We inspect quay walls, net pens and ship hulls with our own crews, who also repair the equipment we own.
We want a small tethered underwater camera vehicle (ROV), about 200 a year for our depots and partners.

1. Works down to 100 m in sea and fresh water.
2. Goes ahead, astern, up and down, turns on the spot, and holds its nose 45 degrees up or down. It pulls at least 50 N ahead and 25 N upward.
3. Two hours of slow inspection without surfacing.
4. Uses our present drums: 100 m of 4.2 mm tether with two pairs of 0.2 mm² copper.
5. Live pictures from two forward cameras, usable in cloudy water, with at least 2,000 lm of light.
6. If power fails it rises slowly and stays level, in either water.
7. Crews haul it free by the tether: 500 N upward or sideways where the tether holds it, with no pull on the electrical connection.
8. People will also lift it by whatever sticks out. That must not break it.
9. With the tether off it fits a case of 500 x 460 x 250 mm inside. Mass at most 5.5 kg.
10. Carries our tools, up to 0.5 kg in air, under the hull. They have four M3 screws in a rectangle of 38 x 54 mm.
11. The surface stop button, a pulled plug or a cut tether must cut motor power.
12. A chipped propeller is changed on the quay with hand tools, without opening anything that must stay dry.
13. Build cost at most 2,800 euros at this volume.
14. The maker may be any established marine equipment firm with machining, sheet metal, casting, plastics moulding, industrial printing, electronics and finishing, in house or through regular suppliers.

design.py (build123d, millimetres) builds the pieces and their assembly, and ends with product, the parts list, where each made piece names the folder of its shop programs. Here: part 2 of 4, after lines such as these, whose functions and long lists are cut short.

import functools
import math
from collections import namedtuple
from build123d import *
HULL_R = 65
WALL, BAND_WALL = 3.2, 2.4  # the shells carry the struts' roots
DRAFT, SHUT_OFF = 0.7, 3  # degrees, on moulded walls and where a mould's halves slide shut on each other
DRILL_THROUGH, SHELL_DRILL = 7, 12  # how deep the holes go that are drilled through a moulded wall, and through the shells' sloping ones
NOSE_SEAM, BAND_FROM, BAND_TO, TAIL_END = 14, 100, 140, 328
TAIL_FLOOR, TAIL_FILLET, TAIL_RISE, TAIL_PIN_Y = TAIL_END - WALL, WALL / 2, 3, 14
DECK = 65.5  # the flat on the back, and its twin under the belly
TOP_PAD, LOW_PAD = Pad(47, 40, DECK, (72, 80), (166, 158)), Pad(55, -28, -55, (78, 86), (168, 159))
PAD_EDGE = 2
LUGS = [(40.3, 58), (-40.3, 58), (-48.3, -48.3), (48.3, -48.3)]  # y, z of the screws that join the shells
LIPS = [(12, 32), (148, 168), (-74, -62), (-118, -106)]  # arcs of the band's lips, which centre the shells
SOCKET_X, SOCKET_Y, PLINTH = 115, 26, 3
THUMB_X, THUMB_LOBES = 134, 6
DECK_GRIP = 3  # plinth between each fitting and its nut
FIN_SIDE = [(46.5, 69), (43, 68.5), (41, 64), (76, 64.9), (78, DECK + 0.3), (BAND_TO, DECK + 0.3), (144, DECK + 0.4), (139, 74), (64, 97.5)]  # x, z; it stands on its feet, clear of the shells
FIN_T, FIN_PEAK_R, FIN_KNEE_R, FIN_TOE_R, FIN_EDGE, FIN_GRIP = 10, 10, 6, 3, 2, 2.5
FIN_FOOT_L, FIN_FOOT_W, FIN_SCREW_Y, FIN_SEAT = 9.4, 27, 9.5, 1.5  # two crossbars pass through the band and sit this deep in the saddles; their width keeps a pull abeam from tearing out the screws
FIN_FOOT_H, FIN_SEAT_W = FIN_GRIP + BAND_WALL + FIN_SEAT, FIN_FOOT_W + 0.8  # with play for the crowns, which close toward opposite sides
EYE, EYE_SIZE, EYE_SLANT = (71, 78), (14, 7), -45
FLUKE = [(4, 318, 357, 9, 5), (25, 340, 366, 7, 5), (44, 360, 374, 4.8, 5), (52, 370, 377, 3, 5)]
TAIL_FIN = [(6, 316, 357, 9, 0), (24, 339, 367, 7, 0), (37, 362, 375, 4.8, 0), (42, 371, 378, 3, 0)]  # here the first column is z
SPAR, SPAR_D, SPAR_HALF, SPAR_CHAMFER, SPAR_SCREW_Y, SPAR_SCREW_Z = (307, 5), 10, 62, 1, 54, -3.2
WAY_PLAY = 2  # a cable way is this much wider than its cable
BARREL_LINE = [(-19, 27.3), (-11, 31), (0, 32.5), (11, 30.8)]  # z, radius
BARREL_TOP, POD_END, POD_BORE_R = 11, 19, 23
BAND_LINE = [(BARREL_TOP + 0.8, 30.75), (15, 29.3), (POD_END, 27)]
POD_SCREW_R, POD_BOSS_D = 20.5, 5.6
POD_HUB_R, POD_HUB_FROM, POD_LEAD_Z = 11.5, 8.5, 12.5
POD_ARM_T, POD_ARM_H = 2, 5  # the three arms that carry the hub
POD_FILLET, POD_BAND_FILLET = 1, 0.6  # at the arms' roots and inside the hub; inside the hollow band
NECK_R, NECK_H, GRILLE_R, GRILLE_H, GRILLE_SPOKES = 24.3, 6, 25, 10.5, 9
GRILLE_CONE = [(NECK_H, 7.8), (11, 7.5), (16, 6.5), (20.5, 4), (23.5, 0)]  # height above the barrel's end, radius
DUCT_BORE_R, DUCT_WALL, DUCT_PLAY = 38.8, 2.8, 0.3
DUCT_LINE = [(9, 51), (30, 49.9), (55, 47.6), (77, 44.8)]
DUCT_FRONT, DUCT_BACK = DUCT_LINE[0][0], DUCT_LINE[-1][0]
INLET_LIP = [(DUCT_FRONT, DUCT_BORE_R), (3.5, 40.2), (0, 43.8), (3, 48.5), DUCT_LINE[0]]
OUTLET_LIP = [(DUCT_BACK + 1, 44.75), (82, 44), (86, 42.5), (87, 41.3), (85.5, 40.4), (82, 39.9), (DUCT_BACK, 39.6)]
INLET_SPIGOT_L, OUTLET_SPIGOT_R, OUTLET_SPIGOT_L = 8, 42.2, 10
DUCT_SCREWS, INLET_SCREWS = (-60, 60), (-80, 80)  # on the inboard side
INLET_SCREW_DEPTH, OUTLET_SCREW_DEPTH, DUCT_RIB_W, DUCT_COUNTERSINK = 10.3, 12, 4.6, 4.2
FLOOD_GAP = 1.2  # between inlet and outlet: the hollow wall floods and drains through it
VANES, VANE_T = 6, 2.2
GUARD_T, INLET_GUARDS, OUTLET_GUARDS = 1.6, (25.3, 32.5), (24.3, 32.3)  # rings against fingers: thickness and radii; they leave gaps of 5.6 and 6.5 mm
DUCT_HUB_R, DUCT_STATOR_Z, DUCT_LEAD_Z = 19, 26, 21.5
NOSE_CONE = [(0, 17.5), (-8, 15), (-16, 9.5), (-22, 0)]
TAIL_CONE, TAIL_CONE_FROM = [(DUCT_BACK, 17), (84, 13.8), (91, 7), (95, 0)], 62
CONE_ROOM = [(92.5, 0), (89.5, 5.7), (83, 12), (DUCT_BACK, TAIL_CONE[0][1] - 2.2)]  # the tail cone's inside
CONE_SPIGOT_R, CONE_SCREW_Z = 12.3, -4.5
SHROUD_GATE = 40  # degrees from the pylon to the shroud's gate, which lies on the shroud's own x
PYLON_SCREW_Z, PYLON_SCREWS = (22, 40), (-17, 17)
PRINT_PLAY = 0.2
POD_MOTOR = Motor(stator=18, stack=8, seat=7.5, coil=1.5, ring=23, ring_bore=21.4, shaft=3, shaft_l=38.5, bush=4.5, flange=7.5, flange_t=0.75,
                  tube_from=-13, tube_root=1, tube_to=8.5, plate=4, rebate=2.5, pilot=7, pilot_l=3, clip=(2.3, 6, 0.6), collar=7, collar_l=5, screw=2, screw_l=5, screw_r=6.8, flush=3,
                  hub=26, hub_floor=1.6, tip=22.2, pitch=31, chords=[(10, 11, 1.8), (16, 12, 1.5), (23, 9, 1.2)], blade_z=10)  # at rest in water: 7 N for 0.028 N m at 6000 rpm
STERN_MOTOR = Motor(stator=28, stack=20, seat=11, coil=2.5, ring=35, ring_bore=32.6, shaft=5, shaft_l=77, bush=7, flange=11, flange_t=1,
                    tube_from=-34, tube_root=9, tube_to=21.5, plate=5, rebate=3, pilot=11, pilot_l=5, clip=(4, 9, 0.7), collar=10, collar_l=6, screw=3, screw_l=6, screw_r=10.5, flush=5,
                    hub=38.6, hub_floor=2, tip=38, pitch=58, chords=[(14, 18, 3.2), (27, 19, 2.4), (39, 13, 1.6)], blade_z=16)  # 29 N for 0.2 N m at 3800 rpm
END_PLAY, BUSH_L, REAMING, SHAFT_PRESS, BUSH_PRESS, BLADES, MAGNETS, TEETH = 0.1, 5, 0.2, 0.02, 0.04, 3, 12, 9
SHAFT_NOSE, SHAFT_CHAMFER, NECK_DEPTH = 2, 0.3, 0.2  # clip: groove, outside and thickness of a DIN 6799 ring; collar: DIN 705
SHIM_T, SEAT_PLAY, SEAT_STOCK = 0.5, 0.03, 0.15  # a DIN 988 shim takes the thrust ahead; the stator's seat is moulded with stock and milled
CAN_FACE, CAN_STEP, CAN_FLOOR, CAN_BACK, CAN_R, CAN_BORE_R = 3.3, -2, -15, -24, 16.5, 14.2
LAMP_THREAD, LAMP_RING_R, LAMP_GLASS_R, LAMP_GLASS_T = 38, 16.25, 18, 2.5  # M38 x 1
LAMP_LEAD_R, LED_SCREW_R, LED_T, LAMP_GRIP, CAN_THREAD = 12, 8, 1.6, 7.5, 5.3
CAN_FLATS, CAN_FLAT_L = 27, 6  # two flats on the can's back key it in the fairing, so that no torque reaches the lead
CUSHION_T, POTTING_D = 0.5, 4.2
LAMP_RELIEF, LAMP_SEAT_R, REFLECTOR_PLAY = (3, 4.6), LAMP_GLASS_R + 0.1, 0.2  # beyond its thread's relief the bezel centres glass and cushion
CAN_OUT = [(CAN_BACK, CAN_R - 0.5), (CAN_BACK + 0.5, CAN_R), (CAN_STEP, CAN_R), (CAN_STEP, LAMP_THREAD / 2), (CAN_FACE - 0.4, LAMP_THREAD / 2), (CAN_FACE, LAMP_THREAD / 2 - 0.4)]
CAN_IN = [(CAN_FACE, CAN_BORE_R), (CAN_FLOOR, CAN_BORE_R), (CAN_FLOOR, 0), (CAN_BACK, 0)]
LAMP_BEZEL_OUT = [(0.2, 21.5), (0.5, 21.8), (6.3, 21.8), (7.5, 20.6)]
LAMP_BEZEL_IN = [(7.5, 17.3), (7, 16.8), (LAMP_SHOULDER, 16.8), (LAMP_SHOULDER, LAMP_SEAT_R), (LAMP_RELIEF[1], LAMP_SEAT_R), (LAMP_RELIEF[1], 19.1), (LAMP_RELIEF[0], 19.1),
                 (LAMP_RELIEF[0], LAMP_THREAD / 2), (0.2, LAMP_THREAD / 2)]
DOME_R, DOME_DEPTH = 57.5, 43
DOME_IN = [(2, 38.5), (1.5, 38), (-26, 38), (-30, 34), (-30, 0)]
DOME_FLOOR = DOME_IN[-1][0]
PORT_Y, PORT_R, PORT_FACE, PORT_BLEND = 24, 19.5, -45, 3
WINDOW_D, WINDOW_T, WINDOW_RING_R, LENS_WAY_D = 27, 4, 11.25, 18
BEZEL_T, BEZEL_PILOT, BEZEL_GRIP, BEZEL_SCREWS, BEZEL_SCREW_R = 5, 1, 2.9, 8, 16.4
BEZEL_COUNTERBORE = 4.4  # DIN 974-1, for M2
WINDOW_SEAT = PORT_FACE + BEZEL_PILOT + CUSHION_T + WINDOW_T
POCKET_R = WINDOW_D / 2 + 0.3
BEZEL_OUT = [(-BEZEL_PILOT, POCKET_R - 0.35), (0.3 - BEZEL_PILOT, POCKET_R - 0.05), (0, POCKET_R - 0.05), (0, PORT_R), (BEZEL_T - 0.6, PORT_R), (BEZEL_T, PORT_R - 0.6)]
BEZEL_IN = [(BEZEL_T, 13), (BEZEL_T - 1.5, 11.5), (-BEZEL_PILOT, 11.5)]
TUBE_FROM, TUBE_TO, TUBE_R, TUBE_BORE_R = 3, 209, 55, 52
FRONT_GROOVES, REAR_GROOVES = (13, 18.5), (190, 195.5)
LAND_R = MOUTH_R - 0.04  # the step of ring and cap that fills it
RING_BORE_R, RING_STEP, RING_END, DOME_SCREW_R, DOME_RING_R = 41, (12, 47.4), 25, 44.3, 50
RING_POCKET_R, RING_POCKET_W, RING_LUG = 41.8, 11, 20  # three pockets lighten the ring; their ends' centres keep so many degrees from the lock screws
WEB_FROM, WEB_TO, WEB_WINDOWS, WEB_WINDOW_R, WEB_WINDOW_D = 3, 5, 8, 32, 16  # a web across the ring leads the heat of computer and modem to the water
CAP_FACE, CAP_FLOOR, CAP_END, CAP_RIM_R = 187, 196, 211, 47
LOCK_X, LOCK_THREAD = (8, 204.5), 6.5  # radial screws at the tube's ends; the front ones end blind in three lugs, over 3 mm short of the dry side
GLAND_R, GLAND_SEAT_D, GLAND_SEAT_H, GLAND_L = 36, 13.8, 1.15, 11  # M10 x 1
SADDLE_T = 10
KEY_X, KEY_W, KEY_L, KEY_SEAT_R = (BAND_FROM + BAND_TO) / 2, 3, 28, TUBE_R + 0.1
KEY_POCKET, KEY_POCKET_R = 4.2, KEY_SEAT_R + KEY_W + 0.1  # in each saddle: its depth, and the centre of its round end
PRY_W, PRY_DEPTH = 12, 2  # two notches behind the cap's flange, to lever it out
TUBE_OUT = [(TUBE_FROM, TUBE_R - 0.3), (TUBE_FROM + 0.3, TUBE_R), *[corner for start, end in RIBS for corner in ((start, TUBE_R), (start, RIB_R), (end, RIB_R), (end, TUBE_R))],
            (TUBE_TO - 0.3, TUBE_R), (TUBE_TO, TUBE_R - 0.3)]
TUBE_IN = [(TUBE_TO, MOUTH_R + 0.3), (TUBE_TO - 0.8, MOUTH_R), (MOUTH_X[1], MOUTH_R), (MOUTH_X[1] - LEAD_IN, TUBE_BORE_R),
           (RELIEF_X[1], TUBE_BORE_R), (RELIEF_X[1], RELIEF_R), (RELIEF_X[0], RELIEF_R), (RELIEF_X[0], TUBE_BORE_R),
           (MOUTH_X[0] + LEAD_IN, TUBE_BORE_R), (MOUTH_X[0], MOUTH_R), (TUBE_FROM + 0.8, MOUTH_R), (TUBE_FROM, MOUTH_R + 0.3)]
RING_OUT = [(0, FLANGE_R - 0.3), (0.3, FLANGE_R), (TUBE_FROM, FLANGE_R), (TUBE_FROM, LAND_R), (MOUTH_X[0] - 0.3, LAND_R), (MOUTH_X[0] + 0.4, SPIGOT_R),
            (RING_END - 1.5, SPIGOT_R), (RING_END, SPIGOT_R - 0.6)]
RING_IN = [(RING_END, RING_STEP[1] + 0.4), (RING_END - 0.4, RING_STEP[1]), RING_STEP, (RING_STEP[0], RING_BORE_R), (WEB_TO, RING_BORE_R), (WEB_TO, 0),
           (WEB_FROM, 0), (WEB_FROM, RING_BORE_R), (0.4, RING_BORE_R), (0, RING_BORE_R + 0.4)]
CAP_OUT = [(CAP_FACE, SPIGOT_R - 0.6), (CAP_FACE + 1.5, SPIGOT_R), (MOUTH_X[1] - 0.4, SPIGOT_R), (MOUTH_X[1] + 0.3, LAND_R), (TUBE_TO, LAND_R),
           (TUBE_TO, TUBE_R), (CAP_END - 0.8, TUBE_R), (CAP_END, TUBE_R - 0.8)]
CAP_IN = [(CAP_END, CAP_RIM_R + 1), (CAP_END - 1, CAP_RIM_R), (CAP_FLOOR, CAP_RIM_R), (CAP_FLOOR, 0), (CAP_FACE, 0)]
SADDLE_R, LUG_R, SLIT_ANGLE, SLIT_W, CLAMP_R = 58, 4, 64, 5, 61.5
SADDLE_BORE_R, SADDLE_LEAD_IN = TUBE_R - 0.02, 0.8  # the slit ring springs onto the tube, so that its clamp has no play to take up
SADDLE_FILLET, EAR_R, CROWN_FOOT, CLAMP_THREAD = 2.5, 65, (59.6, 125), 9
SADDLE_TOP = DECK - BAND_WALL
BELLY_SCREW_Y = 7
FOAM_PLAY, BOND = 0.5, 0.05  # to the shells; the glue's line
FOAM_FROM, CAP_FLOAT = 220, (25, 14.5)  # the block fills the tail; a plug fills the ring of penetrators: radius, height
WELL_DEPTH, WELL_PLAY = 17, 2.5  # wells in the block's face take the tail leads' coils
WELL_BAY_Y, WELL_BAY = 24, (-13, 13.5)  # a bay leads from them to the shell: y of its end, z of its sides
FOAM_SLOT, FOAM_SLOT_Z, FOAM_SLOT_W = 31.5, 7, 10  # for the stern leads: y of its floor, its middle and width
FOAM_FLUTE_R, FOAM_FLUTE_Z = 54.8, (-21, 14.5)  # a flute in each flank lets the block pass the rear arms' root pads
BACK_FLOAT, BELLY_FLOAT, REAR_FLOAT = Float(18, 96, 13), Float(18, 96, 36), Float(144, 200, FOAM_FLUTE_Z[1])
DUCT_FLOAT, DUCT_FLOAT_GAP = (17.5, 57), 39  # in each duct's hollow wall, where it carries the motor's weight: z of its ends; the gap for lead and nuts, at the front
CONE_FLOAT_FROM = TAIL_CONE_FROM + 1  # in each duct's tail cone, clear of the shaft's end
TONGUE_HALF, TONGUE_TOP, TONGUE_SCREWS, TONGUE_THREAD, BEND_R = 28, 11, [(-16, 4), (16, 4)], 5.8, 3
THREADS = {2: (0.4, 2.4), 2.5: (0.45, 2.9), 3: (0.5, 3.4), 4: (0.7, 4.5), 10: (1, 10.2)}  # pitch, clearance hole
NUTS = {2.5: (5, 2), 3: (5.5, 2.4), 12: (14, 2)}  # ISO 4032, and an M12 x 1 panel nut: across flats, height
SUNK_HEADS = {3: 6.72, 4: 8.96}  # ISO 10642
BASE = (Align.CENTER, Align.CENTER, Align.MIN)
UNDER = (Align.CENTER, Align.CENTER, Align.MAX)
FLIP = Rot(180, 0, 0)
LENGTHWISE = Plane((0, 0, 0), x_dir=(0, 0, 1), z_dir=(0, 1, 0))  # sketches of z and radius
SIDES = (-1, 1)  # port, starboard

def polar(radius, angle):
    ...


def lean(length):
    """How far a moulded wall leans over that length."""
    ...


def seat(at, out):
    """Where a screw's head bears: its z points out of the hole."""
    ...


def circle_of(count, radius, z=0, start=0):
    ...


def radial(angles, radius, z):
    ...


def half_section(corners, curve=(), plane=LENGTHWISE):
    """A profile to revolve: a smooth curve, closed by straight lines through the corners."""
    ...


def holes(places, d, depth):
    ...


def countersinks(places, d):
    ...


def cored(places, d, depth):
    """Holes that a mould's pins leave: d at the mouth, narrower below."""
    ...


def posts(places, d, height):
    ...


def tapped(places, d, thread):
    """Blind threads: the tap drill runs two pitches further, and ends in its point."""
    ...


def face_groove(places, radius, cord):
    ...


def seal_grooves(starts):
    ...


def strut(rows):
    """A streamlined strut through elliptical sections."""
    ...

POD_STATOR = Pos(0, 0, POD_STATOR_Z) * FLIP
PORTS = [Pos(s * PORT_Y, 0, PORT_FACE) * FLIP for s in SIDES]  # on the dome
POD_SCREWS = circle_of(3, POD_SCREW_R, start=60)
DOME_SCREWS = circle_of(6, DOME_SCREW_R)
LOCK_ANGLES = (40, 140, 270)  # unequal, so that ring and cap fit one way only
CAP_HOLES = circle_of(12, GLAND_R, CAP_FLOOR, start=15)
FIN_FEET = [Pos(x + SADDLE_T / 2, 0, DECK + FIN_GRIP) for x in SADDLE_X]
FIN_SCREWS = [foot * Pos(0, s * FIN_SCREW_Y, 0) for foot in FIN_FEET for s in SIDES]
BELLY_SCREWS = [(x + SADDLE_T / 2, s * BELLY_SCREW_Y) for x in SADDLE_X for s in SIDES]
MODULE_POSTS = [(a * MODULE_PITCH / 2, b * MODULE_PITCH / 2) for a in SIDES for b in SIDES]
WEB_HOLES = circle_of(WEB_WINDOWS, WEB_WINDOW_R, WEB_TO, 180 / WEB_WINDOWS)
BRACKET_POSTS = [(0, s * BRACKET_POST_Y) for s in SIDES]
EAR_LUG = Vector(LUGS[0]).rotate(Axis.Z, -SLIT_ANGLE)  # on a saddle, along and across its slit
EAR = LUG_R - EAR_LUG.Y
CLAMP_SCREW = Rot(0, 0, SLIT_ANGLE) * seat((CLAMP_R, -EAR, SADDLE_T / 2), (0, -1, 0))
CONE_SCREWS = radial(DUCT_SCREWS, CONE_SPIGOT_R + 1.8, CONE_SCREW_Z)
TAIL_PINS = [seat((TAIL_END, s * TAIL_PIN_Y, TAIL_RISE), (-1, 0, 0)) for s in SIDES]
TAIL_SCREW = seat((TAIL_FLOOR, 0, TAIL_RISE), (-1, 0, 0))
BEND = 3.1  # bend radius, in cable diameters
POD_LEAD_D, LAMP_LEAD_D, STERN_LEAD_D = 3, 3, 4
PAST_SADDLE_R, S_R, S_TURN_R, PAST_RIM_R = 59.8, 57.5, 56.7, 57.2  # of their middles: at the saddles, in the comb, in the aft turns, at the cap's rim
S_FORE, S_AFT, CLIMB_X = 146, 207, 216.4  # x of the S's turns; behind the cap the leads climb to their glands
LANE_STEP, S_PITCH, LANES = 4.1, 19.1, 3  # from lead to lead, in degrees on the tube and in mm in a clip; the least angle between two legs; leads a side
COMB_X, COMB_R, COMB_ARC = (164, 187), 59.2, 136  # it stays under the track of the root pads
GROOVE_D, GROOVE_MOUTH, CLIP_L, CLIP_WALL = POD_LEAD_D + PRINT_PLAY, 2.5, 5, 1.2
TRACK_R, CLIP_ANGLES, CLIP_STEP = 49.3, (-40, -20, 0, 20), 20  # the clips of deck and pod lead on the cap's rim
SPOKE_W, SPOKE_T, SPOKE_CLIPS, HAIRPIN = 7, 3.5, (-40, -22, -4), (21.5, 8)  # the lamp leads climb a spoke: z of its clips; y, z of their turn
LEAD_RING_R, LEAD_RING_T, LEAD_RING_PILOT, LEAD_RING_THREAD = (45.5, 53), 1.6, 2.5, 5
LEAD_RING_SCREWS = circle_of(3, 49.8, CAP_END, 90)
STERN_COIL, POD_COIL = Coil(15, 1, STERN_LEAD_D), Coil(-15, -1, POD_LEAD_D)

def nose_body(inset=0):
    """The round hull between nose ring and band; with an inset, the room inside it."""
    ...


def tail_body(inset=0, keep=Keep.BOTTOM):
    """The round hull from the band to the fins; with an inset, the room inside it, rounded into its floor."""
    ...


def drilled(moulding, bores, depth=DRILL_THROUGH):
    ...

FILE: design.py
def spar_threads():
    """On the spar, whose own z lies along it and own y up."""
    return [seat((0, -SPAR_D / 2, s * SPAR_SCREW_Y), (0, -1, 0)) for s in SIDES]


def make_spar():
    with BuildPart() as spar:
        Cylinder(SPAR_D / 2, 2 * SPAR_HALF)
        chamfer(spar.edges().filter_by(GeomType.CIRCLE), SPAR_CHAMFER)
        holes(spar_threads(), 3, SPAR_D)
    return spar.part


def make_tail_fins():
    with BuildPart() as fins:
        add([strut(FLUKE), mirror(strut(FLUKE), Plane.XZ, mode=Mode.PRIVATE), Rot(90, 0, 0) * strut(TAIL_FIN)])
        split(bisect_by=Plane.YZ.offset(TAIL_END + 1))
        add(tail_body(keep=Keep.TOP))
        holes(TAIL_PINS, 3 + 2 * PRINT_PLAY, 4)
        holes([TAIL_SCREW], 3.4, 15.5)
    return fins.part


def band_section(inset):
    with BuildSketch(Plane.YZ.offset(BAND_FROM)) as section:
        for pad in (TOP_PAD, LOW_PAD):
            with Locations((0, (pad.root + pad.crest) / 2)):
                RectangleRounded(2 * (pad.half - inset), abs(pad.crest - pad.root) - 2 * inset, PAD_EDGE)
        Circle(HULL_R - inset)
        with Locations((0, inset - DECK)):
            Rectangle(30 - 2 * inset, 20, align=(Align.CENTER, Align.MIN))  # flat for the belly plate
    return section.sketch


def deck_fittings():
    """Place, thread and plinth of the two sockets and of the thumb screw."""
    return [*[(Pos(SOCKET_X, s * SOCKET_Y, DECK + PLINTH), 12, 21) for s in SIDES], (Pos(THUMB_X, SOCKET_Y, DECK + PLINTH), 3, 10)]


def make_mid_band():
    inner = HULL_R - WALL
    with BuildPart() as band:
        extrude(band_section(0), BAND_TO - BAND_FROM, dir=(1, 0, 0))
        extrude(band_section(BAND_WALL), BAND_TO - BAND_FROM, dir=(1, 0, 0), mode=Mode.SUBTRACT)
        for x, way in ((BAND_FROM, -1), (BAND_TO, 1)):
            lip = [(x - 4 * way, HULL_R - 1), (x - 4 * way, inner + 0.2), (x - 2 * way, inner - 2), (x + 3 * way, inner - 2), (x + 3 * way, inner - 0.7),
                   (x + 2.5 * way, inner - PRINT_PLAY), (x, inner - PRINT_PLAY), (x, HULL_R - 1)]
            for start, end in LIPS:
                revolve(half_section(lip, plane=Plane.XY).rotate(Axis.X, start), Axis.X, end - start)
        for place, d, plinth in deck_fittings():
            posts([place], plinth, PLINTH)
            holes([place], d + 2 * PRINT_PLAY, DECK_GRIP)
            with BuildSketch(place * Pos(0, 0, -DECK_GRIP)):
                RegularPolygon(NUTS[d][0] / 2 + PRINT_PLAY, 6, major_radius=False)  # holds the nut
            extrude(amount=DECK_GRIP - PLINTH - BAND_WALL, mode=Mode.SUBTRACT)
        with Locations(*FIN_FEET):
            Box(SADDLE_T + 2 * PRINT_PLAY, FIN_SEAT_W, 10, align=UNDER, mode=Mode.SUBTRACT)  # notches for the fin's feet
        holes([seat((x, y, -DECK), (0, 0, -1)) for x, y in BELLY_SCREWS], THREADS[4][1], 4)
    return band.part


def fin_outline():
    with BuildSketch() as side:
        Polygon(*FIN_SIDE, align=None)
        fillet(side.vertices().sort_by(Axis.Y)[-1], FIN_PEAK_R)
        fillet(side.vertices().sort_by_distance(FIN_SIDE[-2])[0], FIN_KNEE_R)
        fillet([side.vertices().sort_by_distance(corner)[0] for corner in FIN_SIDE[:2]], FIN_TOE_R)
        with Locations(EYE):
            SlotOverall(*EYE_SIZE, rotation=EYE_SLANT, mode=Mode.SUBTRACT)
    return side.sketch


def make_dorsal_fin():
    """Own x aft, own y up, own z across. Its feet are crossbars, with a screw on either side of the blade."""
    with BuildPart() as fin:
        extrude(fin_outline(), FIN_T / 2, both=True)
        rims = [e for face in fin.faces().filter_by(Axis.Z) for e in face.edges() if e.center().Y > DECK + 0.5]
        fillet(rims, FIN_EDGE)
        with Locations(*[(foot.position.X, foot.position.Z, 0) for foot in FIN_FEET]):
            Box(FIN_FOOT_L, FIN_FOOT_H, FIN_FOOT_W, align=(Align.CENTER, Align.MAX, Align.CENTER))
        holes([seat((p.position.X, p.position.Z, p.position.Y), (0, 1, 0)) for p in FIN_SCREWS], THREADS[4][1], FIN_FOOT_H)
    return fin.part


# ======== Pressure housing

def lock_screws(x, radius):
    return radial(LOCK_ANGLES, radius, x)


def make_pressure_tube():
    with BuildPart() as tube:
        revolve(half_section(TUBE_OUT + TUBE_IN), Axis.Z)
        places = [p for x in LOCK_X for p in lock_screws(x, TUBE_R)]
        holes(places, THREADS[3][1], 4)
        countersinks(places, SUNK_HEADS[3])
        with Locations((0, -KEY_SEAT_R, KEY_X)):
            Box(KEY_W, KEY_W, KEY_L, align=(Align.CENTER, Align.MAX, Align.CENTER), mode=Mode.SUBTRACT)
        with Locations((0, 0, TUBE_TO)):
            Box(3 * TUBE_R, PRY_W, PRY_DEPTH, align=UNDER, mode=Mode.SUBTRACT)
    return tube.part


def ring_pockets():
    """Between the lock screws' lugs; the dome's screws seat on their floors."""
    with BuildSketch() as pockets:
        for start, end in zip(LOCK_ANGLES, [*LOCK_ANGLES[1:], LOCK_ANGLES[0] + 360]):
            with BuildLine(mode=Mode.PRIVATE) as middle:
                CenterArc((0, 0), RING_POCKET_R, start + RING_LUG, end - start - 2 * RING_LUG)
            SlotArc(middle.edge(), RING_POCKET_W)
    return pockets.sketch


def make_front_ring():
    with BuildPart() as ring:
        revolve(half_section(RING_OUT + RING_IN), Axis.Z)
        seal_grooves(FRONT_GROOVES)
        face_groove([FLIP], DOME_RING_R, 2)
        extrude(Pos(0, 0, WEB_TO) * ring_pockets(), RING_STEP[0] - WEB_TO, dir=(0, 0, 1), mode=Mode.SUBTRACT)
        holes([p * FLIP for p in DOME_SCREWS], THREADS[3][1], WEB_TO)
        holes(WEB_HOLES, WEB_WINDOW_D, WEB_TO - WEB_FROM)
        holes([Pos(x, y, WEB_TO) for x, y in MODULE_POSTS], THREADS[2.5][1], WEB_TO - WEB_FROM)
        tapped(lock_screws(LOCK_X[0], LAND_R), 3, LOCK_THREAD)
    return ring.part


def make_rear_cap():
    with BuildPart() as cap:
        revolve(half_section(CAP_OUT + CAP_IN), Axis.Z)
        seal_grooves(REAR_GROOVES)
        holes(CAP_HOLES, 10, CAP_FLOOR - CAP_FACE)
        holes(CAP_HOLES, GLAND_SEAT_D, GLAND_SEAT_H)
        holes(lock_screws(LOCK_X[1], LAND_R), 3, 7)
        tapped([Pos(y, z, CAP_FACE) * FLIP for y, z in TONGUE_SCREWS], 3, TONGUE_THREAD)
        tapped(LEAD_RING_SCREWS, 2, LEAD_RING_THREAD)
    return cap.part


def make_dome():
    with BuildPart() as dome:
        with BuildSketch(LENGTHWISE):
            Ellipse(DOME_DEPTH, DOME_R)
            Rectangle(DOME_DEPTH, DOME_R, align=(Align.MAX, Align.MIN), mode=Mode.INTERSECT)
        revolve(axis=Axis.Z)
        dome.part = dome.part.rotate(Axis.Z, 90)
        posts([port * Pos(0, 0, PORT_BLEND) for port in PORTS], 2 * PORT_R, 28)
        fillet([e for e in dome.edges() if e.geom_type == GeomType.BSPLINE], PORT_BLEND)
        split(bisect_by=Plane.XY.offset(PORT_FACE))
        revolve(half_section([(0, 0), (0, RING_BORE_R - 0.1), (1.5, RING_BORE_R - 0.1), (2, RING_BORE_R - 0.6), (2, 0)]), Axis.Z)  # pilot
        revolve(half_section([(2, 0), *DOME_IN]), Axis.Z, mode=Mode.SUBTRACT)
        holes(PORTS, LENS_WAY_D, 22)
        holes(PORTS, 2 * POCKET_R, WINDOW_SEAT - PORT_FACE)
        face_groove([port * Pos(0, 0, PORT_FACE - WINDOW_SEAT) for port in PORTS], WINDOW_RING_R, 1.5)
        tapped([port * p for port in PORTS for p in circle_of(BEZEL_SCREWS, BEZEL_SCREW_R, start=22.5)], 2, 6)
        tapped(DOME_SCREWS, 3, 9)
        tapped([Pos(x, y, DOME_FLOOR) for x, y in BRACKET_POSTS], 3, 7)
    return dome.part


def make_port_bezel():
    with BuildPart() as bezel:
        revolve(half_section(BEZEL_OUT + BEZEL_IN), Axis.Z)
        screws = circle_of(BEZEL_SCREWS, BEZEL_SCREW_R, BEZEL_T, 22.5)
        holes(screws, THREADS[2][1], BEZEL_T)
        holes(screws, BEZEL_COUNTERBORE, BEZEL_T - BEZEL_GRIP)
    return bezel.part


def saddle_outline():
    with BuildSketch() as ring:
        Circle(SADDLE_R)
        for y, z in LUGS:
            with Locations(Rot(0, 0, math.degrees(math.atan2(z, y)))):
                with Locations((math.hypot(y, z) - 8, 0)):
                    SlotCenterToCenter(16, 2 * LUG_R)
        across, up = polar(1, SLIT_ANGLE)
        Polygon((0, 0), polar(EAR_R, SLIT_ANGLE), ((EAR_R - SADDLE_TOP * up) / across, SADDLE_TOP), (-16, SADDLE_TOP), polar(*CROWN_FOOT), align=None)  # the crown spreads the fin's pull
        with Locations((0, -SADDLE_TOP)):
            Rectangle(24, 12, align=(Align.CENTER, Align.MIN))  # boss for the belly plate
        with Locations(Rot(0, 0, SLIT_ANGLE)):  # the clamp's ear runs out into the lug beside it
            Polygon((0, 0), (0, -EAR), (EAR_LUG.X, -EAR), (EAR_LUG.X, EAR_LUG.Y), (EAR_R, EAR_LUG.Y), (EAR_R, 0), align=None)
        crook = ring.vertices().sort_by_distance(polar(EAR_R, SLIT_ANGLE - 6))[0]  # between the ear and that lug
        fillet([crook, *[v for v in ring.vertices() if math.hypot(v.X, v.Y) < CROWN_FOOT[0] + 1]], SADDLE_FILLET)
    return ring.sketch


def make_saddle():
    with BuildPart() as saddle:
        extrude(saddle_outline(), SADDLE_T)
        holes([Pos(0, 0, SADDLE_T)], 2 * SADDLE_BORE_R, SADDLE_T)
        countersinks([Pos(0, 0, SADDLE_T)], 2 * (SADDLE_BORE_R + SADDLE_LEAD_IN))
        with BuildSketch(Plane.XY.offset(SADDLE_T)):
            with Locations((0, -KEY_SEAT_R)):
                SlotCenterToCenter(2 * (KEY_POCKET_R - KEY_SEAT_R), KEY_W, rotation=90)
        extrude(amount=-KEY_POCKET, mode=Mode.SUBTRACT)
        with Locations((0, SADDLE_TOP)):
            Box(FIN_SEAT_W, 2 * FIN_SEAT, SADDLE_T, align=BASE, mode=Mode.SUBTRACT)
        with Locations(Rot(0, 0, SLIT_ANGLE) * Pos(SADDLE_R, 0)):
            Box(24, SLIT_W, SADDLE_T, align=BASE, mode=Mode.SUBTRACT)
        holes([Pos(y, z, SADDLE_T) for y, z in LUGS], 3, SADDLE_T)
        holes([seat((s * FIN_SCREW_Y, SADDLE_TOP, SADDLE_T / 2), (0, 1, 0)) for s in SIDES], 4, 10)
        holes([seat((s * BELLY_SCREW_Y, -SADDLE_TOP, SADDLE_T / 2), (0, -1, 0)) for s in SIDES], 4, 11)
        holes([CLAMP_SCREW], THREADS[3][1], EAR)
        tapped([CLAMP_SCREW * Pos(0, 0, -EAR - SLIT_W / 2)], 3, CLAMP_THREAD)
    return saddle.part


def make_saddle_key():
    with BuildPart() as key:
        Box(KEY_L, KEY_W, KEY_W, align=UNDER)
    return key.part


# ======== Holders of the leads

def legs(k):
    """The angles at which the k-th forward lead runs aft, forward and aft again; the last lead ends beside its twin, under the tube."""
    last = -90 + (LANES - 0.5 - k) * LANE_STEP
    middle = last + S_PITCH + 2 * k * LANE_STEP
    return middle + S_PITCH + 2 * (LANES - 1 - k) * LANE_STEP, middle, last


def lead_grooves(places, length):
    """A lead squeezes through the mouth and lies free behind it: own z along the lead, own y out of the mouth."""
    neck, top = GROOVE_MOUTH / 2, COMB_R - S_R + 0.1
    with BuildPart() as groove:
        with BuildSketch():
            Circle(GROOVE_D / 2)
            Polygon((neck, 0), (neck, top - 0.6), (neck + 0.35, top), (-neck - 0.35, top), (-neck, top - 0.6), (-neck, 0), align=None)
        extrude(amount=length / 2, both=True)
    with Locations(*places):
        add(groove.part, mode=Mode.SUBTRACT)


def make_lead_comb():
    """Own z aft; its aft edge is bevelled for the tail shell's mouth."""
    (front, back), inner = COMB_X, TUBE_R + BOND
    with BuildPart() as comb:
        revolve(half_section([(front, inner), (back, inner), (back, COMB_R - 1.5), (back - 3, COMB_R), (front, COMB_R)]).rotate(Axis.Z, -90 - COMB_ARC / 2), Axis.Z, COMB_ARC)
        lead_grooves([Rot(0, 0, s * (angle - 90)) * Pos(0, S_R, (front + back) / 2) for s in SIDES for k in range(LANES) for angle in legs(k)], back - front)
    return comb.part

def make_lead_ring():
    """Own z aft; a pilot centres it in the cap's recess. Each clip holds two leads."""
    (inner, outer), pilot, top = LEAD_RING_R, CAP_RIM_R - PRINT_PLAY, CAP_END + LEAD_RING_T
    clips = [*[Rot(0, 0, side + angle * way) * Pos(TRACK_R, 0) for side, way in ((0, 1), (180, -1)) for angle in CLIP_ANGLES], *[Pos(0, z) for z in SPOKE_CLIPS]]
    with BuildPart() as ring:
        revolve(half_section([(top, inner), (top, outer - 0.5), (CAP_END, outer), (CAP_END, pilot), (CAP_END - LEAD_RING_PILOT + 0.4, pilot), (CAP_END - LEAD_RING_PILOT, pilot - 0.4),
                              (CAP_END - LEAD_RING_PILOT, inner)]), Axis.Z)
        with Locations((0, -CAP_RIM_R, CAP_END)):
            Box(SPOKE_W, CAP_RIM_R + SPOKE_CLIPS[-1], SPOKE_T, align=(Align.CENTER, Align.MIN, Align.MIN))
        with Locations(*[clip * Pos(0, 0, CAP_END) for clip in clips]):
            Box(LANE_STEP + GROOVE_D + 2 * CLIP_WALL, CLIP_L, CLIMB_X + COMB_R - S_R - CAP_END, align=BASE)
        lead_grooves([clip * Pos(s * LANE_STEP / 2, 0, CLIMB_X) * Rot(90, 0, 0) for clip in clips for s in SIDES], CLIP_L)
        holes([Pos(0, 0, LEAD_RING_T) * p for p in LEAD_RING_SCREWS], THREADS[2][1], LEAD_RING_T)
    return ring.part


def coil_width(coil):
    """Across the lead's middle; it is wound at its least bend."""
    return 2 * BEND * coil.d + 0.4


def coil_centre(coil):
    """y and z of a starboard coil."""
    y, z = polar(GLAND_R, coil.gland)
    return y - coil_width(coil) / 2, z + coil.way * coil_width(coil) / 2


# ======== Floats

def block_wells():
    """What the mould's core leaves in the block's face: a well for each coil, and a bay from each pair of wells out to the shell."""
    low, high = WELL_BAY
    with BuildPart() as wells:
        with BuildSketch(Plane.YZ.offset(FOAM_FROM)) as mouth:
            for coil in (STERN_COIL, POD_COIL):
                with Locations(coil_centre(coil)):
                    Circle((coil_width(coil) + coil.d) / 2 + WELL_PLAY)
            with Locations((WELL_BAY_Y, low)):
                Rectangle(HULL_R - WELL_BAY_Y, high - low, align=(Align.MIN, Align.MIN))
            fillet([v for v in mouth.vertices() if min(abs(v.X - WELL_BAY_Y), abs(v.Y - low), abs(v.Y - high)) < 0.01], 2)
            mirror(about=Plane.YZ)
        extrude(amount=WELL_DEPTH, taper=SHUT_OFF)
    return wells.part


def block_moulding():
    low, high = FOAM_FLUTE_Z
    with BuildPart() as flank:  # slot and flute widen aft, so that the mould's cavity leaves them
        for x in (FOAM_FROM, TAIL_FLOOR):
            with BuildSketch(Plane.YZ.offset(x)):
                more = lean(x - FOAM_FROM)
                with Locations((0, (low + high) / 2)):
                    Rectangle(HULL_R, high - low + 2 * more, align=(Align.MIN, Align.CENTER))
                Circle(FOAM_FLUTE_R - more, mode=Mode.SUBTRACT)
                with Locations((FOAM_SLOT - more, FOAM_SLOT_Z)):
                    Rectangle(HULL_R / 2, FOAM_SLOT_W + 2 * more, align=(Align.MIN, Align.CENTER))
        loft(ruled=True)
    with BuildPart() as foam:
        add(tail_body(WALL + FOAM_PLAY))
        split(bisect_by=Plane.YZ.offset(FOAM_FROM))
        add([flank.part, mirror(flank.part, Plane.XZ, mode=Mode.PRIVATE)], mode=Mode.SUBTRACT)
        add(block_wells(), mode=Mode.SUBTRACT)
        cored([TAIL_SCREW * FLIP], 10, 4.5)
    return foam.part


def block_hole():
    return seat((SPAR[0], SPAR_HALF / 2 + 4, SPAR[1]), (0, 1, 0)), SPAR_D + 0.2


def make_buoyancy_block():
    """The spar passes through it and holds it."""
    return drilled(block_moulding(), [block_hole()], SPAR_HALF + 10)


def hull_float(body, f):
    """Its ends lean, so that it leaves its mould."""
    inner, outer = TUBE_R + BOND, HULL_R
    with BuildPart() as foam:
        revolve(half_section([(f.front, inner), (f.back, inner), (f.back - 2, outer), (f.front + 2, outer)], plane=Plane.XY).rotate(Axis.X, -90), Axis.X)
        split(bisect_by=Plane.XY.offset(f.edge))
        add(body(WALL + FOAM_PLAY), mode=Mode.INTERSECT)
    return foam.part


def make_buoyancy_pad():
    return hull_float(nose_body, BACK_FLOAT)


def make_lower_buoyancy_pad():
    return hull_float(nose_body, BELLY_FLOAT)


def make_rear_buoyancy_pad():
    return hull_float(tail_body, REAR_FLOAT)


def duct_float_gap():
    """It narrows aft, so that a key on the mould's core leaves it."""
    front, back = DUCT_FLOAT
    with BuildPart() as gap:
        with BuildSketch(Plane.XY.offset(front)):
            Rectangle(DUCT_LINE[0][1], DUCT_FLOAT_GAP, align=(Align.MIN, Align.CENTER))
        extrude(amount=back - front, taper=SHUT_OFF)
    return gap.part


def make_duct_float():
    front, back = DUCT_FLOAT
    with BuildPart() as foam:
        revolve(half_section([(front, inlet_back(front) + BOND), (back, inlet_back(back) + BOND), (back, DUCT_LINE[0][1]), (front, DUCT_LINE[0][1])]), Axis.Z)
        add(shroud_room(DUCT_WALL + FOAM_PLAY), mode=Mode.INTERSECT)
        add(duct_float_gap(), mode=Mode.SUBTRACT)
    return foam.part


def make_cap_float():
    radius, height = CAP_FLOAT
    with BuildPart() as foam:
        with Locations((0, 0, CAP_FLOOR + BOND)):
            Cone(radius, radius - lean(height), height, align=BASE)
    return foam.part


def make_cone_float():
    mouth = (CONE_FLOAT_FROM, CONE_ROOM[-1][1] + lean(DUCT_BACK - CONE_FLOAT_FROM))
    with BuildPart() as foam:
        revolve(half_section([(CONE_ROOM[1][0], 0), *[(z, radius - BOND) for z, radius in (*CONE_ROOM[1:], mouth)], (CONE_FLOAT_FROM, 0)]), Axis.Z)
    return foam.part


# ======== Thrusters

def plate_face(m):
    """The end plate's outer face, which the propeller is screwed to."""
    return m.stack + m.coil + 1 + m.plate


def plate_line(m):
    inner, outer, nose = plate_face(m) - m.plate, plate_face(m), m.tube_to + m.flange_t + END_PLAY + SHIM_T
    spigot, pilot = m.ring_bore / 2 - 0.02, m.pilot / 2
    return [(nose, pilot), (inner, pilot), (inner, spigot - 0.3), (inner + 0.3, spigot), (inner + m.rebate, spigot), (inner + m.rebate, m.ring / 2),
            (outer - 0.3, m.ring / 2), (outer, m.ring / 2 - 0.3), (outer, pilot), (outer + m.pilot_l - 0.5, pilot), (outer + m.pilot_l, pilot - 0.5)]


def collar_z(m):
    return m.tube_from - m.flange_t - END_PLAY


def bearing_tube(m):
    """The tube that carries the stator outside and a bush in each end, in motor coordinates, as moulded; seat and bore are machined in one set-up."""
    shoulder, nose = m.seat / 2 + 0.8, m.seat / 2 + SEAT_STOCK
    with BuildPart() as tube:
        revolve(half_section([(m.tube_from + m.tube_root, 0), (m.tube_from + m.tube_root, shoulder + lean(-m.tube_from - m.tube_root)), (0, shoulder), (0, nose + lean(m.tube_to)),
                              (m.tube_to - 0.5, nose), (m.tube_to, nose - 0.5), (m.tube_to, 0)]), Axis.Z)
    return tube.part


def seat_stock(m):
    """What the mill takes off the stator's seat."""
    return washer(m.seat - 2 * SEAT_PLAY, m.seat + 2, m.tube_to)


def screw_bosses(z, height, reach):
    """A pod's three bosses, each tied to the wall outside it; they narrow from z over height, up or down."""
    with BuildSketch(Plane.XY.offset(z)) as plan:
        with PolarLocations(POD_SCREW_R, 3, 60):
            Circle(POD_BOSS_D / 2)
            Rectangle(reach, POD_BOSS_D, align=(Align.MIN, Align.CENTER))
    return extrude(plan.sketch, abs(height), dir=(0, 0, math.copysign(1, height)), taper=DRAFT, mode=Mode.PRIVATE)


def pod_base_moulding():
    """The black band of a pod, with three arms, the motor's hub and its bearing tube."""
    height, inner, arm_top, eaves, roof = POD_END - BARREL_TOP, POD_HUB_R - 1.5, BARREL_TOP + POD_ARM_H, 15.4, 17
    with BuildPart() as base:
        revolve(half_section([(POD_END, POD_BORE_R + lean(height)), (BARREL_TOP, POD_BORE_R), BARREL_LINE[-1]], BAND_LINE), Axis.Z)
        revolve(half_section([(BARREL_TOP, 25), (BARREL_TOP, 28.6), (15, 27.3), (roof, 26.2), (roof, 25.1)]), Axis.Z, mode=Mode.SUBTRACT)
        fillet(base.edges().filter_by_position(Axis.Z, roof - 0.1, roof + 0.1), POD_BAND_FILLET)
        with BuildSketch(Plane.XY.offset(BARREL_TOP)):
            with PolarLocations(inner, 3, 60):
                Rectangle(POD_SCREW_R - inner, POD_ARM_T, align=(Align.MIN, Align.CENTER))
        extrude(amount=POD_ARM_H, taper=2)
        add(screw_bosses(BARREL_TOP, height, 3.5))
        revolve(half_section([(POD_END, 0), (POD_END, 8), (arm_top, POD_HUB_R - 0.1), (BARREL_TOP, POD_HUB_R), (POD_HUB_FROM, POD_HUB_R - 0.1), (POD_HUB_FROM, 0)]), Axis.Z)
        fillet([e for e in base.edges() if abs(e.bounding_box().size.Z - POD_ARM_H) < 0.01], POD_FILLET)  # both roots of each arm
        revolve(half_section([(POD_HUB_FROM, 0), (POD_HUB_FROM, inner + 0.1), (eaves, inner - 0.1), (roof, 7.5), (roof, 0)]), Axis.Z, mode=Mode.SUBTRACT)
        add(POD_STATOR * bearing_tube(POD_MOTOR))
        fillet([e for e in base.edges().filter_by(GeomType.CIRCLE).filter_by_position(Axis.Z, eaves - 0.1, roof + 0.1) if e.is_closed and e.radius < inner], POD_FILLET)
        cored([POD_STATOR * Pos(0, 0, POD_MOTOR.tube_to)], POD_MOTOR.bush - REAMING, POD_MOTOR.tube_to - POD_MOTOR.tube_from)
        cored([Pos(0, 0, POD_END) * p for p in POD_SCREWS], 2.6, height)
        add(lead_notch(), mode=Mode.SUBTRACT)
    return base.part


def lead_notch():
    """Where a pod's lead leaves its hub."""
    with BuildPart() as notch:
        with BuildSketch(Plane.XY.offset(POD_HUB_FROM - 1)):
            with Locations((POD_HUB_R, 0)):
                Rectangle(5, POD_LEAD_D + WAY_PLAY)
        extrude(amount=POD_LEAD_Z - POD_HUB_FROM + 3.5, taper=3)
    return notch.part


def make_pod_motor_base():
    with BuildPart() as base:
        add(pod_base_moulding())
        add(POD_STATOR * seat_stock(POD_MOTOR), mode=Mode.SUBTRACT)
        holes([Pos(0, 0, POD_END)], POD_MOTOR.bush, 30)
    return base.part


def make_pod_grille():
    """Own z runs outward from the barrel's end; the mould parts at the top of the neck."""
    inner, rim = NECK_R - 1.8, NECK_H + 2.2
    with BuildPart() as grille:
        revolve(half_section([(0, inner + lean(NECK_H)), (0, NECK_R - lean(NECK_H)), (NECK_H, NECK_R), (NECK_H, GRILLE_R), (NECK_H + 1.2, GRILLE_R - 0.05), (rim, GRILLE_R - 1),
                              (rim, inner + 0.4), (NECK_H, inner + 0.3), (NECK_H, inner)]), Axis.Z)
        revolve(half_section([(NECK_H, 14.9), (NECK_H, 16.6), (GRILLE_H - 0.5, 16.4), (GRILLE_H - 0.5, 15.1)]), Axis.Z)  # guard ring
        with BuildSketch(Plane.XY.offset(NECK_H)):
            with PolarLocations(6, GRILLE_SPOKES):
                Rectangle(inner - 5, 1.5, align=(Align.MIN, Align.CENTER))
        extrude(amount=GRILLE_H - NECK_H, taper=2)
        revolve(half_section([(GRILLE_H, 20), (GRILLE_H, GRILLE_R), (rim, GRILLE_R), (rim, inner + 0.6)]), Axis.Z, mode=Mode.SUBTRACT)
        revolve(half_section([(2, 0), (2, GRILLE_CONE[0][1] - 0.1)], GRILLE_CONE), Axis.Z)
        revolve(half_section([(21, 0), (17.5, 4), (12, 5.7), (2, 6), (2, 0)]), Axis.Z, mode=Mode.SUBTRACT)  # room for the collar
        add(screw_bosses(NECK_H, -NECK_H, 2.8))
        cored([FLIP * p for p in POD_SCREWS], 2.6, NECK_H)
    return grille.part


def vanes(front, middle, back, hub_r, rim_r):
    """Radial vanes, thickest where the mould parts."""
    edge = VANE_T / 2 - 0.4
    with BuildSketch(Plane.YZ.offset(hub_r)) as section:
        Polygon((edge, front), (VANE_T / 2, middle), (edge, back), (-edge, back), (-VANE_T / 2, middle), (-edge, front), align=None)
    return [extrude(section.sketch.rotate(Axis.Z, 360 * (k + 0.5) / VANES), rim_r - hub_r, mode=Mode.PRIVATE) for k in range(VANES)]


def guard_rings(radii, front, middle, back):
    """Rings across the vanes that keep fingers out, thickest where the mould parts."""
    half, edge = GUARD_T / 2, GUARD_T / 2 - 0.2
    for r in radii:
        revolve(half_section([(front, r - edge), (middle, r - half), (back, r - edge), (back, r + edge), (middle, r + half), (front, r + edge)]), Axis.Z)


def inlet_back(z):
    """The radius of the inlet's outside, within the shroud."""
    end = DUCT_BACK - OUTLET_SPIGOT_L - FLOOD_GAP
    return DUCT_BORE_R + lean(end - DUCT_FRONT) + 1.5 + lean(end - z)


def inlet_moulding():
    """The bright mouth of a duct and its bore, with six vanes, the motor's hub and its bearing tube."""
    spigot, spigot_r = DUCT_FRONT + INLET_SPIGOT_L, DUCT_LINE[0][1] - DUCT_WALL - DUCT_PLAY
    end, skirt, front = DUCT_BACK - OUTLET_SPIGOT_L - FLOOD_GAP, DUCT_STATOR_Z - 2.5, DUCT_STATOR_Z + STERN_MOTOR.tube_from
    bore_end, hub_in = DUCT_BORE_R + lean(end - DUCT_FRONT), DUCT_HUB_R - 2.2
    with BuildPart() as inlet:
        revolve(half_section([(DUCT_FRONT, spigot_r), (spigot - 0.5, spigot_r - 0.35), (spigot, spigot_r - 0.8), (spigot, spigot_r - 2.2), (6, spigot_r - 2.3), (2.8, 44.6), (2.8, 43.6),
                              (6, inlet_back(6)), (end, inlet_back(end)), (end, bore_end)], INLET_LIP), Axis.Z)
        revolve(half_section([(0, 0), (0, NOSE_CONE[0][1]), (3, DUCT_HUB_R - 0.2), (DUCT_FRONT, DUCT_HUB_R), (skirt, DUCT_HUB_R - 0.2), (skirt, hub_in + 0.1), (4, hub_in - 0.2), (2.5, 15), (2.5, 0)]), Axis.Z)
        add(vanes(3.5, DUCT_FRONT, 16, DUCT_HUB_R - 1.5, DUCT_BORE_R + 2))
        guard_rings(INLET_GUARDS, 5, DUCT_FRONT, 13)
        with BuildSketch():
            Circle(CONE_SPIGOT_R)
            Circle(CONE_SPIGOT_R - 2.2, mode=Mode.SUBTRACT)
            Circle(STERN_MOTOR.flange / 2 + 1)
            with Locations(*[Rot(0, 0, angle) for angle in DUCT_SCREWS]):
                Rectangle(CONE_SPIGOT_R - 1, 4.4, align=(Align.MIN, Align.CENTER))
        extrude(amount=front, taper=DRAFT)
        with BuildSketch(Plane.XY.offset(spigot - 0.5)):
            with Locations(*[Rot(0, 0, angle) * Pos(spigot_r - 1.6, 0) for angle in INLET_SCREWS]):
                Rectangle(5, DUCT_RIB_W, align=(Align.MAX, Align.CENTER))  # ribs for the screws
        extrude(amount=3.2 - spigot, taper=-DRAFT)
        add(Pos(0, 0, DUCT_STATOR_Z) * bearing_tube(STERN_MOTOR))
        cored([Pos(0, 0, DUCT_STATOR_Z + STERN_MOTOR.tube_to)], STERN_MOTOR.bush - REAMING, DUCT_STATOR_Z + STERN_MOTOR.tube_to - 1)
        cored([Pos(0, 0, front) * FLIP], STERN_MOTOR.bush - 1, 1.5 - front)
        holes(circle_of(3, 8.4, 2.5), 2.5, 2.5)  # water to the winding
    return inlet.part


def duct_lead_hole(radius):
    return radial([0], radius, DUCT_LEAD_Z)[0], STERN_LEAD_D + 1.5


def make_duct_inlet():
    place, d = duct_lead_hole(DUCT_BORE_R + 4)
    with BuildPart() as inlet:
        add(inlet_moulding())
        add(Pos(0, 0, DUCT_STATOR_Z) * seat_stock(STERN_MOTOR), mode=Mode.SUBTRACT)
        holes([Pos(0, 0, DUCT_BACK)], STERN_MOTOR.bush, 2 * DUCT_BACK)
        holes(CONE_SCREWS, 1.8, 7.5)
        holes(inlet_screws(), 1.8, INLET_SCREW_DEPTH)
        holes([place], d, DUCT_BORE_R - DUCT_HUB_R + 8)
    return inlet.part


def make_nose_cone():
    bore = CONE_SPIGOT_R + PRINT_PLAY
    with BuildPart() as cone:
        revolve(half_section([(0, 0)], NOSE_CONE), Axis.Z)
        revolve(half_section([(0, 0), (0, bore), (-8.3, bore), (-16, 6.5), (-19, 0)]), Axis.Z, mode=Mode.SUBTRACT)
        holes(CONE_SCREWS, 2.5, 4)
        holes([head * FLIP for head in CONE_SCREWS], 4.6, 8)
        holes(radial((-20, 20), 16, -11), 3, 9)  # drain holes
    return cone.part


def duct_body():
    with BuildPart() as body:
        revolve(half_section([(DUCT_BACK, 0), (DUCT_FRONT, 0)], DUCT_LINE).rotate(Axis.Z, 90), Axis.Z)
    return body.part


def shroud_room(wall=DUCT_WALL):
    """The inside of a shroud, which ends in the outlet's seat"""
    seat_r, line = OUTLET_SPIGOT_R + DUCT_PLAY + DUCT_WALL - wall, [(z, r - wall) for z, r in DUCT_LINE[:-1]]
    with BuildPart() as room:
        corners = [(DUCT_BACK - OUTLET_SPIGOT_L, seat_r + lean(OUTLET_SPIGOT_L)), (DUCT_BACK, seat_r), (DUCT_BACK, 0), (DUCT_FRONT, 0)]
        revolve(half_section(corners, line).rotate(Axis.Z, 90), Axis.Z)
    return room.part


def shroud_moulding():
    with BuildPart() as shroud:
        add(duct_body())
        add(shroud_room(), mode=Mode.SUBTRACT)
    return shroud.part


def pylon_screws(lift):
    """The four bolts of a pylon's foot, so far over the shroud's skin."""
    return [place * Pos(0, 0, lift) for z in PYLON_SCREW_Z for place in flush_screws(z, PYLON_SCREWS)]


@functools.cache
def flush_screws(z, angles):
    """Places on a shroud's skin, square to it."""
    at, out = max(duct_body().find_intersection_points(Axis((0, 0, z), (1, 0, 0))), key=lambda hit: hit[0].X)
    return [Rot(0, 0, angle) * seat(at, out) for angle in angles]


def inlet_screws():
    return flush_screws(DUCT_FRONT + INLET_SPIGOT_L / 2, INLET_SCREWS)


def outlet_screws():
    return flush_screws(DUCT_BACK - OUTLET_SPIGOT_L / 2, DUCT_SCREWS)


def pylon_nuts():
    """Their corners bear on the shroud's curved inside."""
    return [place * FLIP for place in pylon_screws(-DUCT_WALL - 0.1)]


def shroud_holes():
    bores = [duct_lead_hole(DUCT_LINE[0][1]), *[(place, THREADS[3][1]) for place in pylon_screws(0.5)]]
    return [(Rot(0, 0, -SHROUD_GATE) * place, d) for place, d in bores]


def shroud_countersinks():
    return [Rot(0, 0, -SHROUD_GATE) * place for place in inlet_screws() + outlet_screws()]


def make_duct_shroud():
    with BuildPart() as shroud:
        add(drilled(shroud_moulding(), shroud_holes()))
        holes(shroud_countersinks(), 2.5, DRILL_THROUGH)
        countersinks(shroud_countersinks(), DUCT_COUNTERSINK)
    return shroud.part


def outlet_moulding():
    """The dark ring at a duct's tail, with its guard vanes and tail cone."""
    front, bore = DUCT_BACK - OUTLET_SPIGOT_L, OUTLET_LIP[-1][1]
    nose_r, cone_r, taper = OUTLET_SPIGOT_R - lean(OUTLET_SPIGOT_L), TAIL_CONE[0][1], lean(DUCT_BACK - TAIL_CONE_FROM)
    with BuildPart() as outlet:
        revolve(half_section([(front, bore + lean(OUTLET_SPIGOT_L)), (front, nose_r - 0.5), (front + 0.5, nose_r), (DUCT_BACK, OUTLET_SPIGOT_R), DUCT_LINE[-1]], OUTLET_LIP), Axis.Z)
        revolve(half_section([(TAIL_CONE_FROM, 0), (TAIL_CONE_FROM, cone_r - taper)], TAIL_CONE), Axis.Z)
        add(vanes(73, DUCT_BACK, 82, cone_r - 4, bore + 1.5))
        revolve(half_section([*CONE_ROOM, (TAIL_CONE_FROM, CONE_ROOM[-1][1] + taper), (TAIL_CONE_FROM, 0)]), Axis.Z, mode=Mode.SUBTRACT)
        guard_rings(OUTLET_GUARDS, 74, DUCT_BACK, 81)
        with BuildSketch(Plane.XY.offset(DUCT_BACK)):
            with Locations(*[Rot(0, 0, angle) * Pos(bore + 1, 0) for angle in DUCT_SCREWS]):
                Rectangle(6, DUCT_RIB_W, align=(Align.MAX, Align.CENTER))  # ribs for the screws
        extrude(amount=-OUTLET_SPIGOT_L, taper=DRAFT)
    return outlet.part


def make_duct_outlet():
    return drilled(outlet_moulding(), [(place, 1.8) for place in outlet_screws()], OUTLET_SCREW_DEPTH)


def propeller(m):
    """Right-handed, three blades on a cup that fits over the rotor."""
    floor = plate_face(m)
    with BuildPart() as blade:
        for radius, chord, thick in m.chords:
            with BuildSketch(Plane.YZ.offset(radius)):
                with Locations((0, m.blade_z)):
                    SlotOverall(chord, thick, rotation=math.degrees(math.atan(m.pitch / (2 * math.pi * radius))))
        loft()
        Cylinder(m.tip, 4 * floor, rotation=(0, 0, 180), mode=Mode.INTERSECT)
    with BuildPart() as screw:
        with Locations((0, 0, floor + m.hub_floor)):
            Cylinder(m.hub / 2, floor + m.hub_floor - 1, align=UNDER, rotation=(0, 0, 60))
        fillet(screw.edges().filter_by(GeomType.CIRCLE).sort_by(Axis.Z)[-1], 1.2)
        with PolarLocations(0, BLADES):
            add(blade.part)
        holes([Pos(0, 0, floor)], m.ring + 2 * PRINT_PLAY, floor)
        holes([Pos(0, 0, floor + m.hub_floor)], m.pilot + 2 * PRINT_PLAY, m.hub_floor)
        holes(circle_of(2, m.screw_r, floor + m.hub_floor), THREADS[m.screw][1], m.hub_floor)
        holes(circle_of(2, m.screw_r, floor + m.hub_floor, 90), m.flush, m.hub_floor)
    return screw.part


def make_pod_propeller_right():
    return propeller(POD_MOTOR)


def make_pod_propeller_left():
    return mirror(propeller(POD_MOTOR), Plane.XZ)


def make_stern_propeller_right():
    return propeller(STERN_MOTOR)


def make_stern_propeller_left():
    return mirror(propeller(STERN_MOTOR), Plane.XZ)


def end_plate(m):
    line = plate_line(m)
    with BuildPart() as plate:
        revolve(half_section([*line, (line[-1][0], (m.shaft - SHAFT_PRESS) / 2), (line[0][0], (m.shaft - SHAFT_PRESS) / 2)]), Axis.Z)
        holes(circle_of(2, m.screw_r, plate_face(m)), m.screw, m.plate)
        holes(circle_of(2, m.screw_r, plate_face(m), 90), m.flush, m.plate)  # water flushes and cools the winding
    return plate.part


def make_pod_end_plate():
    return end_plate(POD_MOTOR)


def make_stern_end_plate():
    return end_plate(STERN_MOTOR)


def clip_z(m):
    return plate_line(m)[-1][0]


def shaft_ends(m):
    return clip_z(m) + SHAFT_NOSE - m.shaft_l, clip_z(m) + SHAFT_NOSE


def shaft_grooves(m):
    """From, to and radius of the neck for the collar's screw, and of the clip's groove."""
    middle, half = collar_z(m) - m.collar_l / 2, m.screw / 2 + 0.3
    return [(middle - half, middle + half, m.shaft / 2 - NECK_DEPTH), (clip_z(m), clip_z(m) + m.clip[2] + 0.05, m.clip[0] / 2)]


def rotor_shaft(m):
    """The press fit centres the end plate; thrust astern goes from it through the clip, the shaft and the collar."""
    start, end = shaft_ends(m)
    with BuildPart() as shaft:
        with Locations((0, 0, start)):
            Cylinder(m.shaft / 2, end - start, align=BASE)
        chamfer(shaft.edges().filter_by(GeomType.CIRCLE), SHAFT_CHAMFER)
        for low, high, radius in shaft_grooves(m):
            revolve(half_section([(low, radius), (high, radius), (high, m.shaft), (low, m.shaft)]), Axis.Z, mode=Mode.SUBTRACT)
    return shaft.part


def make_pod_shaft():
    return rotor_shaft(POD_MOTOR)


def make_stern_shaft():
    return rotor_shaft(STERN_MOTOR)


def make_stator(m):
    """Bought: nine wound teeth, potted, with the lead's root on the hub's side."""
    root, tip = m.seat / 2 + 1.3, m.stator / 2
    with BuildPart() as stator:
        Cylinder(tip, m.stack, align=BASE)
        Cylinder(tip - 0.8, m.stack, align=BASE, mode=Mode.SUBTRACT)
        with PolarLocations(tip, TEETH, 180 / TEETH):
            Box(3, 1, m.stack, align=BASE, mode=Mode.SUBTRACT)
        Cylinder(root, m.stack, align=BASE)
        with BuildSketch(Plane.YZ.offset(root - 0.2), mode=Mode.PRIVATE) as coil:
            with Locations((0, m.stack / 2)):
                RectangleRounded(0.6 * root, m.stack + 2 * m.coil, 0.25 * root)
        for k in range(TEETH):
            extrude(coil.sketch.rotate(Axis.Z, 360 * k / TEETH), tip - root - 0.3)
        with Locations((root, 0, 0.2 - m.coil)):
            Box(tip - root - 0.4, m.shaft + 1, 7 - 0.4 * m.coil, align=(Align.MIN, Align.CENTER, Align.MAX))
        Cylinder(m.seat / 2, 3 * m.stack, mode=Mode.SUBTRACT)
    return stator.part


def make_magnet_ring(m):
    """Bought: an iron ring lined with twelve magnets."""
    with BuildPart() as ring:
        revolve(half_section([(-1.5, m.ring_bore / 2), (-1.5, m.ring / 2), (plate_line(m)[4][0], m.ring / 2), (plate_line(m)[4][0], m.ring_bore / 2)]), Axis.Z)
        magnet = half_section([(0, m.stator / 2 + 0.35), (0, m.ring / 2 - 0.2), (m.stack, m.ring / 2 - 0.2), (m.stack, m.stator / 2 + 0.35)])
        for k in range(MAGNETS):
            revolve(magnet.rotate(Axis.Z, 3 + 360 * k / MAGNETS), Axis.Z, 24)
    return ring.part


def make_bush(m):
    with BuildPart() as bush:
        bore, outside, inside = m.shaft / 2 + 0.025, (m.bush + BUSH_PRESS) / 2, m.flange_t - BUSH_L
        revolve(half_section([(m.flange_t, bore), (m.flange_t, m.flange / 2), (0, m.flange / 2), (0, outside), (inside + 0.5, outside), (inside, outside - 0.3), (inside, bore)]), Axis.Z)
    return bush.part


def make_clip(m):
    groove, outside, thick = m.clip
    with BuildPart() as clip:
        with BuildSketch():
            Circle(outside / 2)
            Circle(groove / 2, mode=Mode.SUBTRACT)
            Rectangle(outside, 0.85 * groove, align=(Align.MIN, Align.CENTER), mode=Mode.SUBTRACT)
        extrude(amount=thick)
    return clip.part


def make_collar(m):
    with BuildPart() as collar:
        Cylinder(m.collar / 2, m.collar_l, align=UNDER)
        Cylinder(m.shaft / 2 + 0.01, m.collar_l, align=UNDER, mode=Mode.SUBTRACT)
        holes(radial([90], m.collar / 2, -m.collar_l / 2), m.screw, m.collar / 2)
    return collar.part


# ======== Lamps

def make_lamp_can():
    with BuildPart() as can:
        revolve(half_section(CAN_OUT + CAN_IN), Axis.Z)
        face_groove([Pos(0, 0, CAN_FACE)], LAMP_RING_R, 1.5)
        tapped(circle_of(2, LED_SCREW_R, CAN_FLOOR, 90), 2, 4.5)
        with Locations((0, 0, CAN_BACK)), PolarLocations(CAN_FLATS / 2, 2, 90):
            Box(CAN_R, 2 * CAN_R, CAN_FLAT_L, align=(Align.MIN, Align.CENTER, Align.MIN), mode=Mode.SUBTRACT)
        tapped([Pos(0, 0, CAN_BACK) * FLIP], 3, CAN_THREAD)
        holes([Pos(LAMP_LEAD_R, 0, CAN_FLOOR)], POTTING_D, CAN_FLOOR - CAN_BACK)  # the lead is potted here
    return can.part


def make_lamp_bezel():
    with BuildPart() as bezel:
        revolve(half_section(LAMP_BEZEL_OUT + LAMP_BEZEL_IN), Axis.Z)
    return bezel.part


def make_lamp_glass():
    with BuildPart() as glass:
        with BuildSketch(LENGTHWISE):
            with BuildLine():
                Polyline((7.5, 0), (0, 0), (0, LAMP_GLASS_R), (LAMP_GLASS_T, LAMP_GLASS_R), (LAMP_GLASS_T, 16.3))
                TangentArc((7.5, 0), (LAMP_GLASS_T, 16.3), tangent=(0, 1))
            make_face()
        revolve(axis=Axis.Z)
    return glass.part


def make_led_module():
    with BuildPart() as led:
        Cylinder(10.3, LED_T, align=BASE)
        Cylinder(4.2, LED_T + 1.2, align=BASE)
        holes(circle_of(2, LED_SCREW_R, LED_T, 90), 2.2, LED_T)
    return led.part


def make_reflector():
    height = CAN_FACE - CAN_FLOOR - LED_T - REFLECTOR_PLAY
    with BuildPart() as cup:
        revolve(half_section([(0, 4.4), (0, 5.2), (2.4, 5.8), (8, 10.6), (height - 2, CAN_BORE_R - 0.1), (height, CAN_BORE_R - 0.1), (height, 13.3), (8, 9.6), (2.4, 5)]), Axis.Z)
    return cup.part
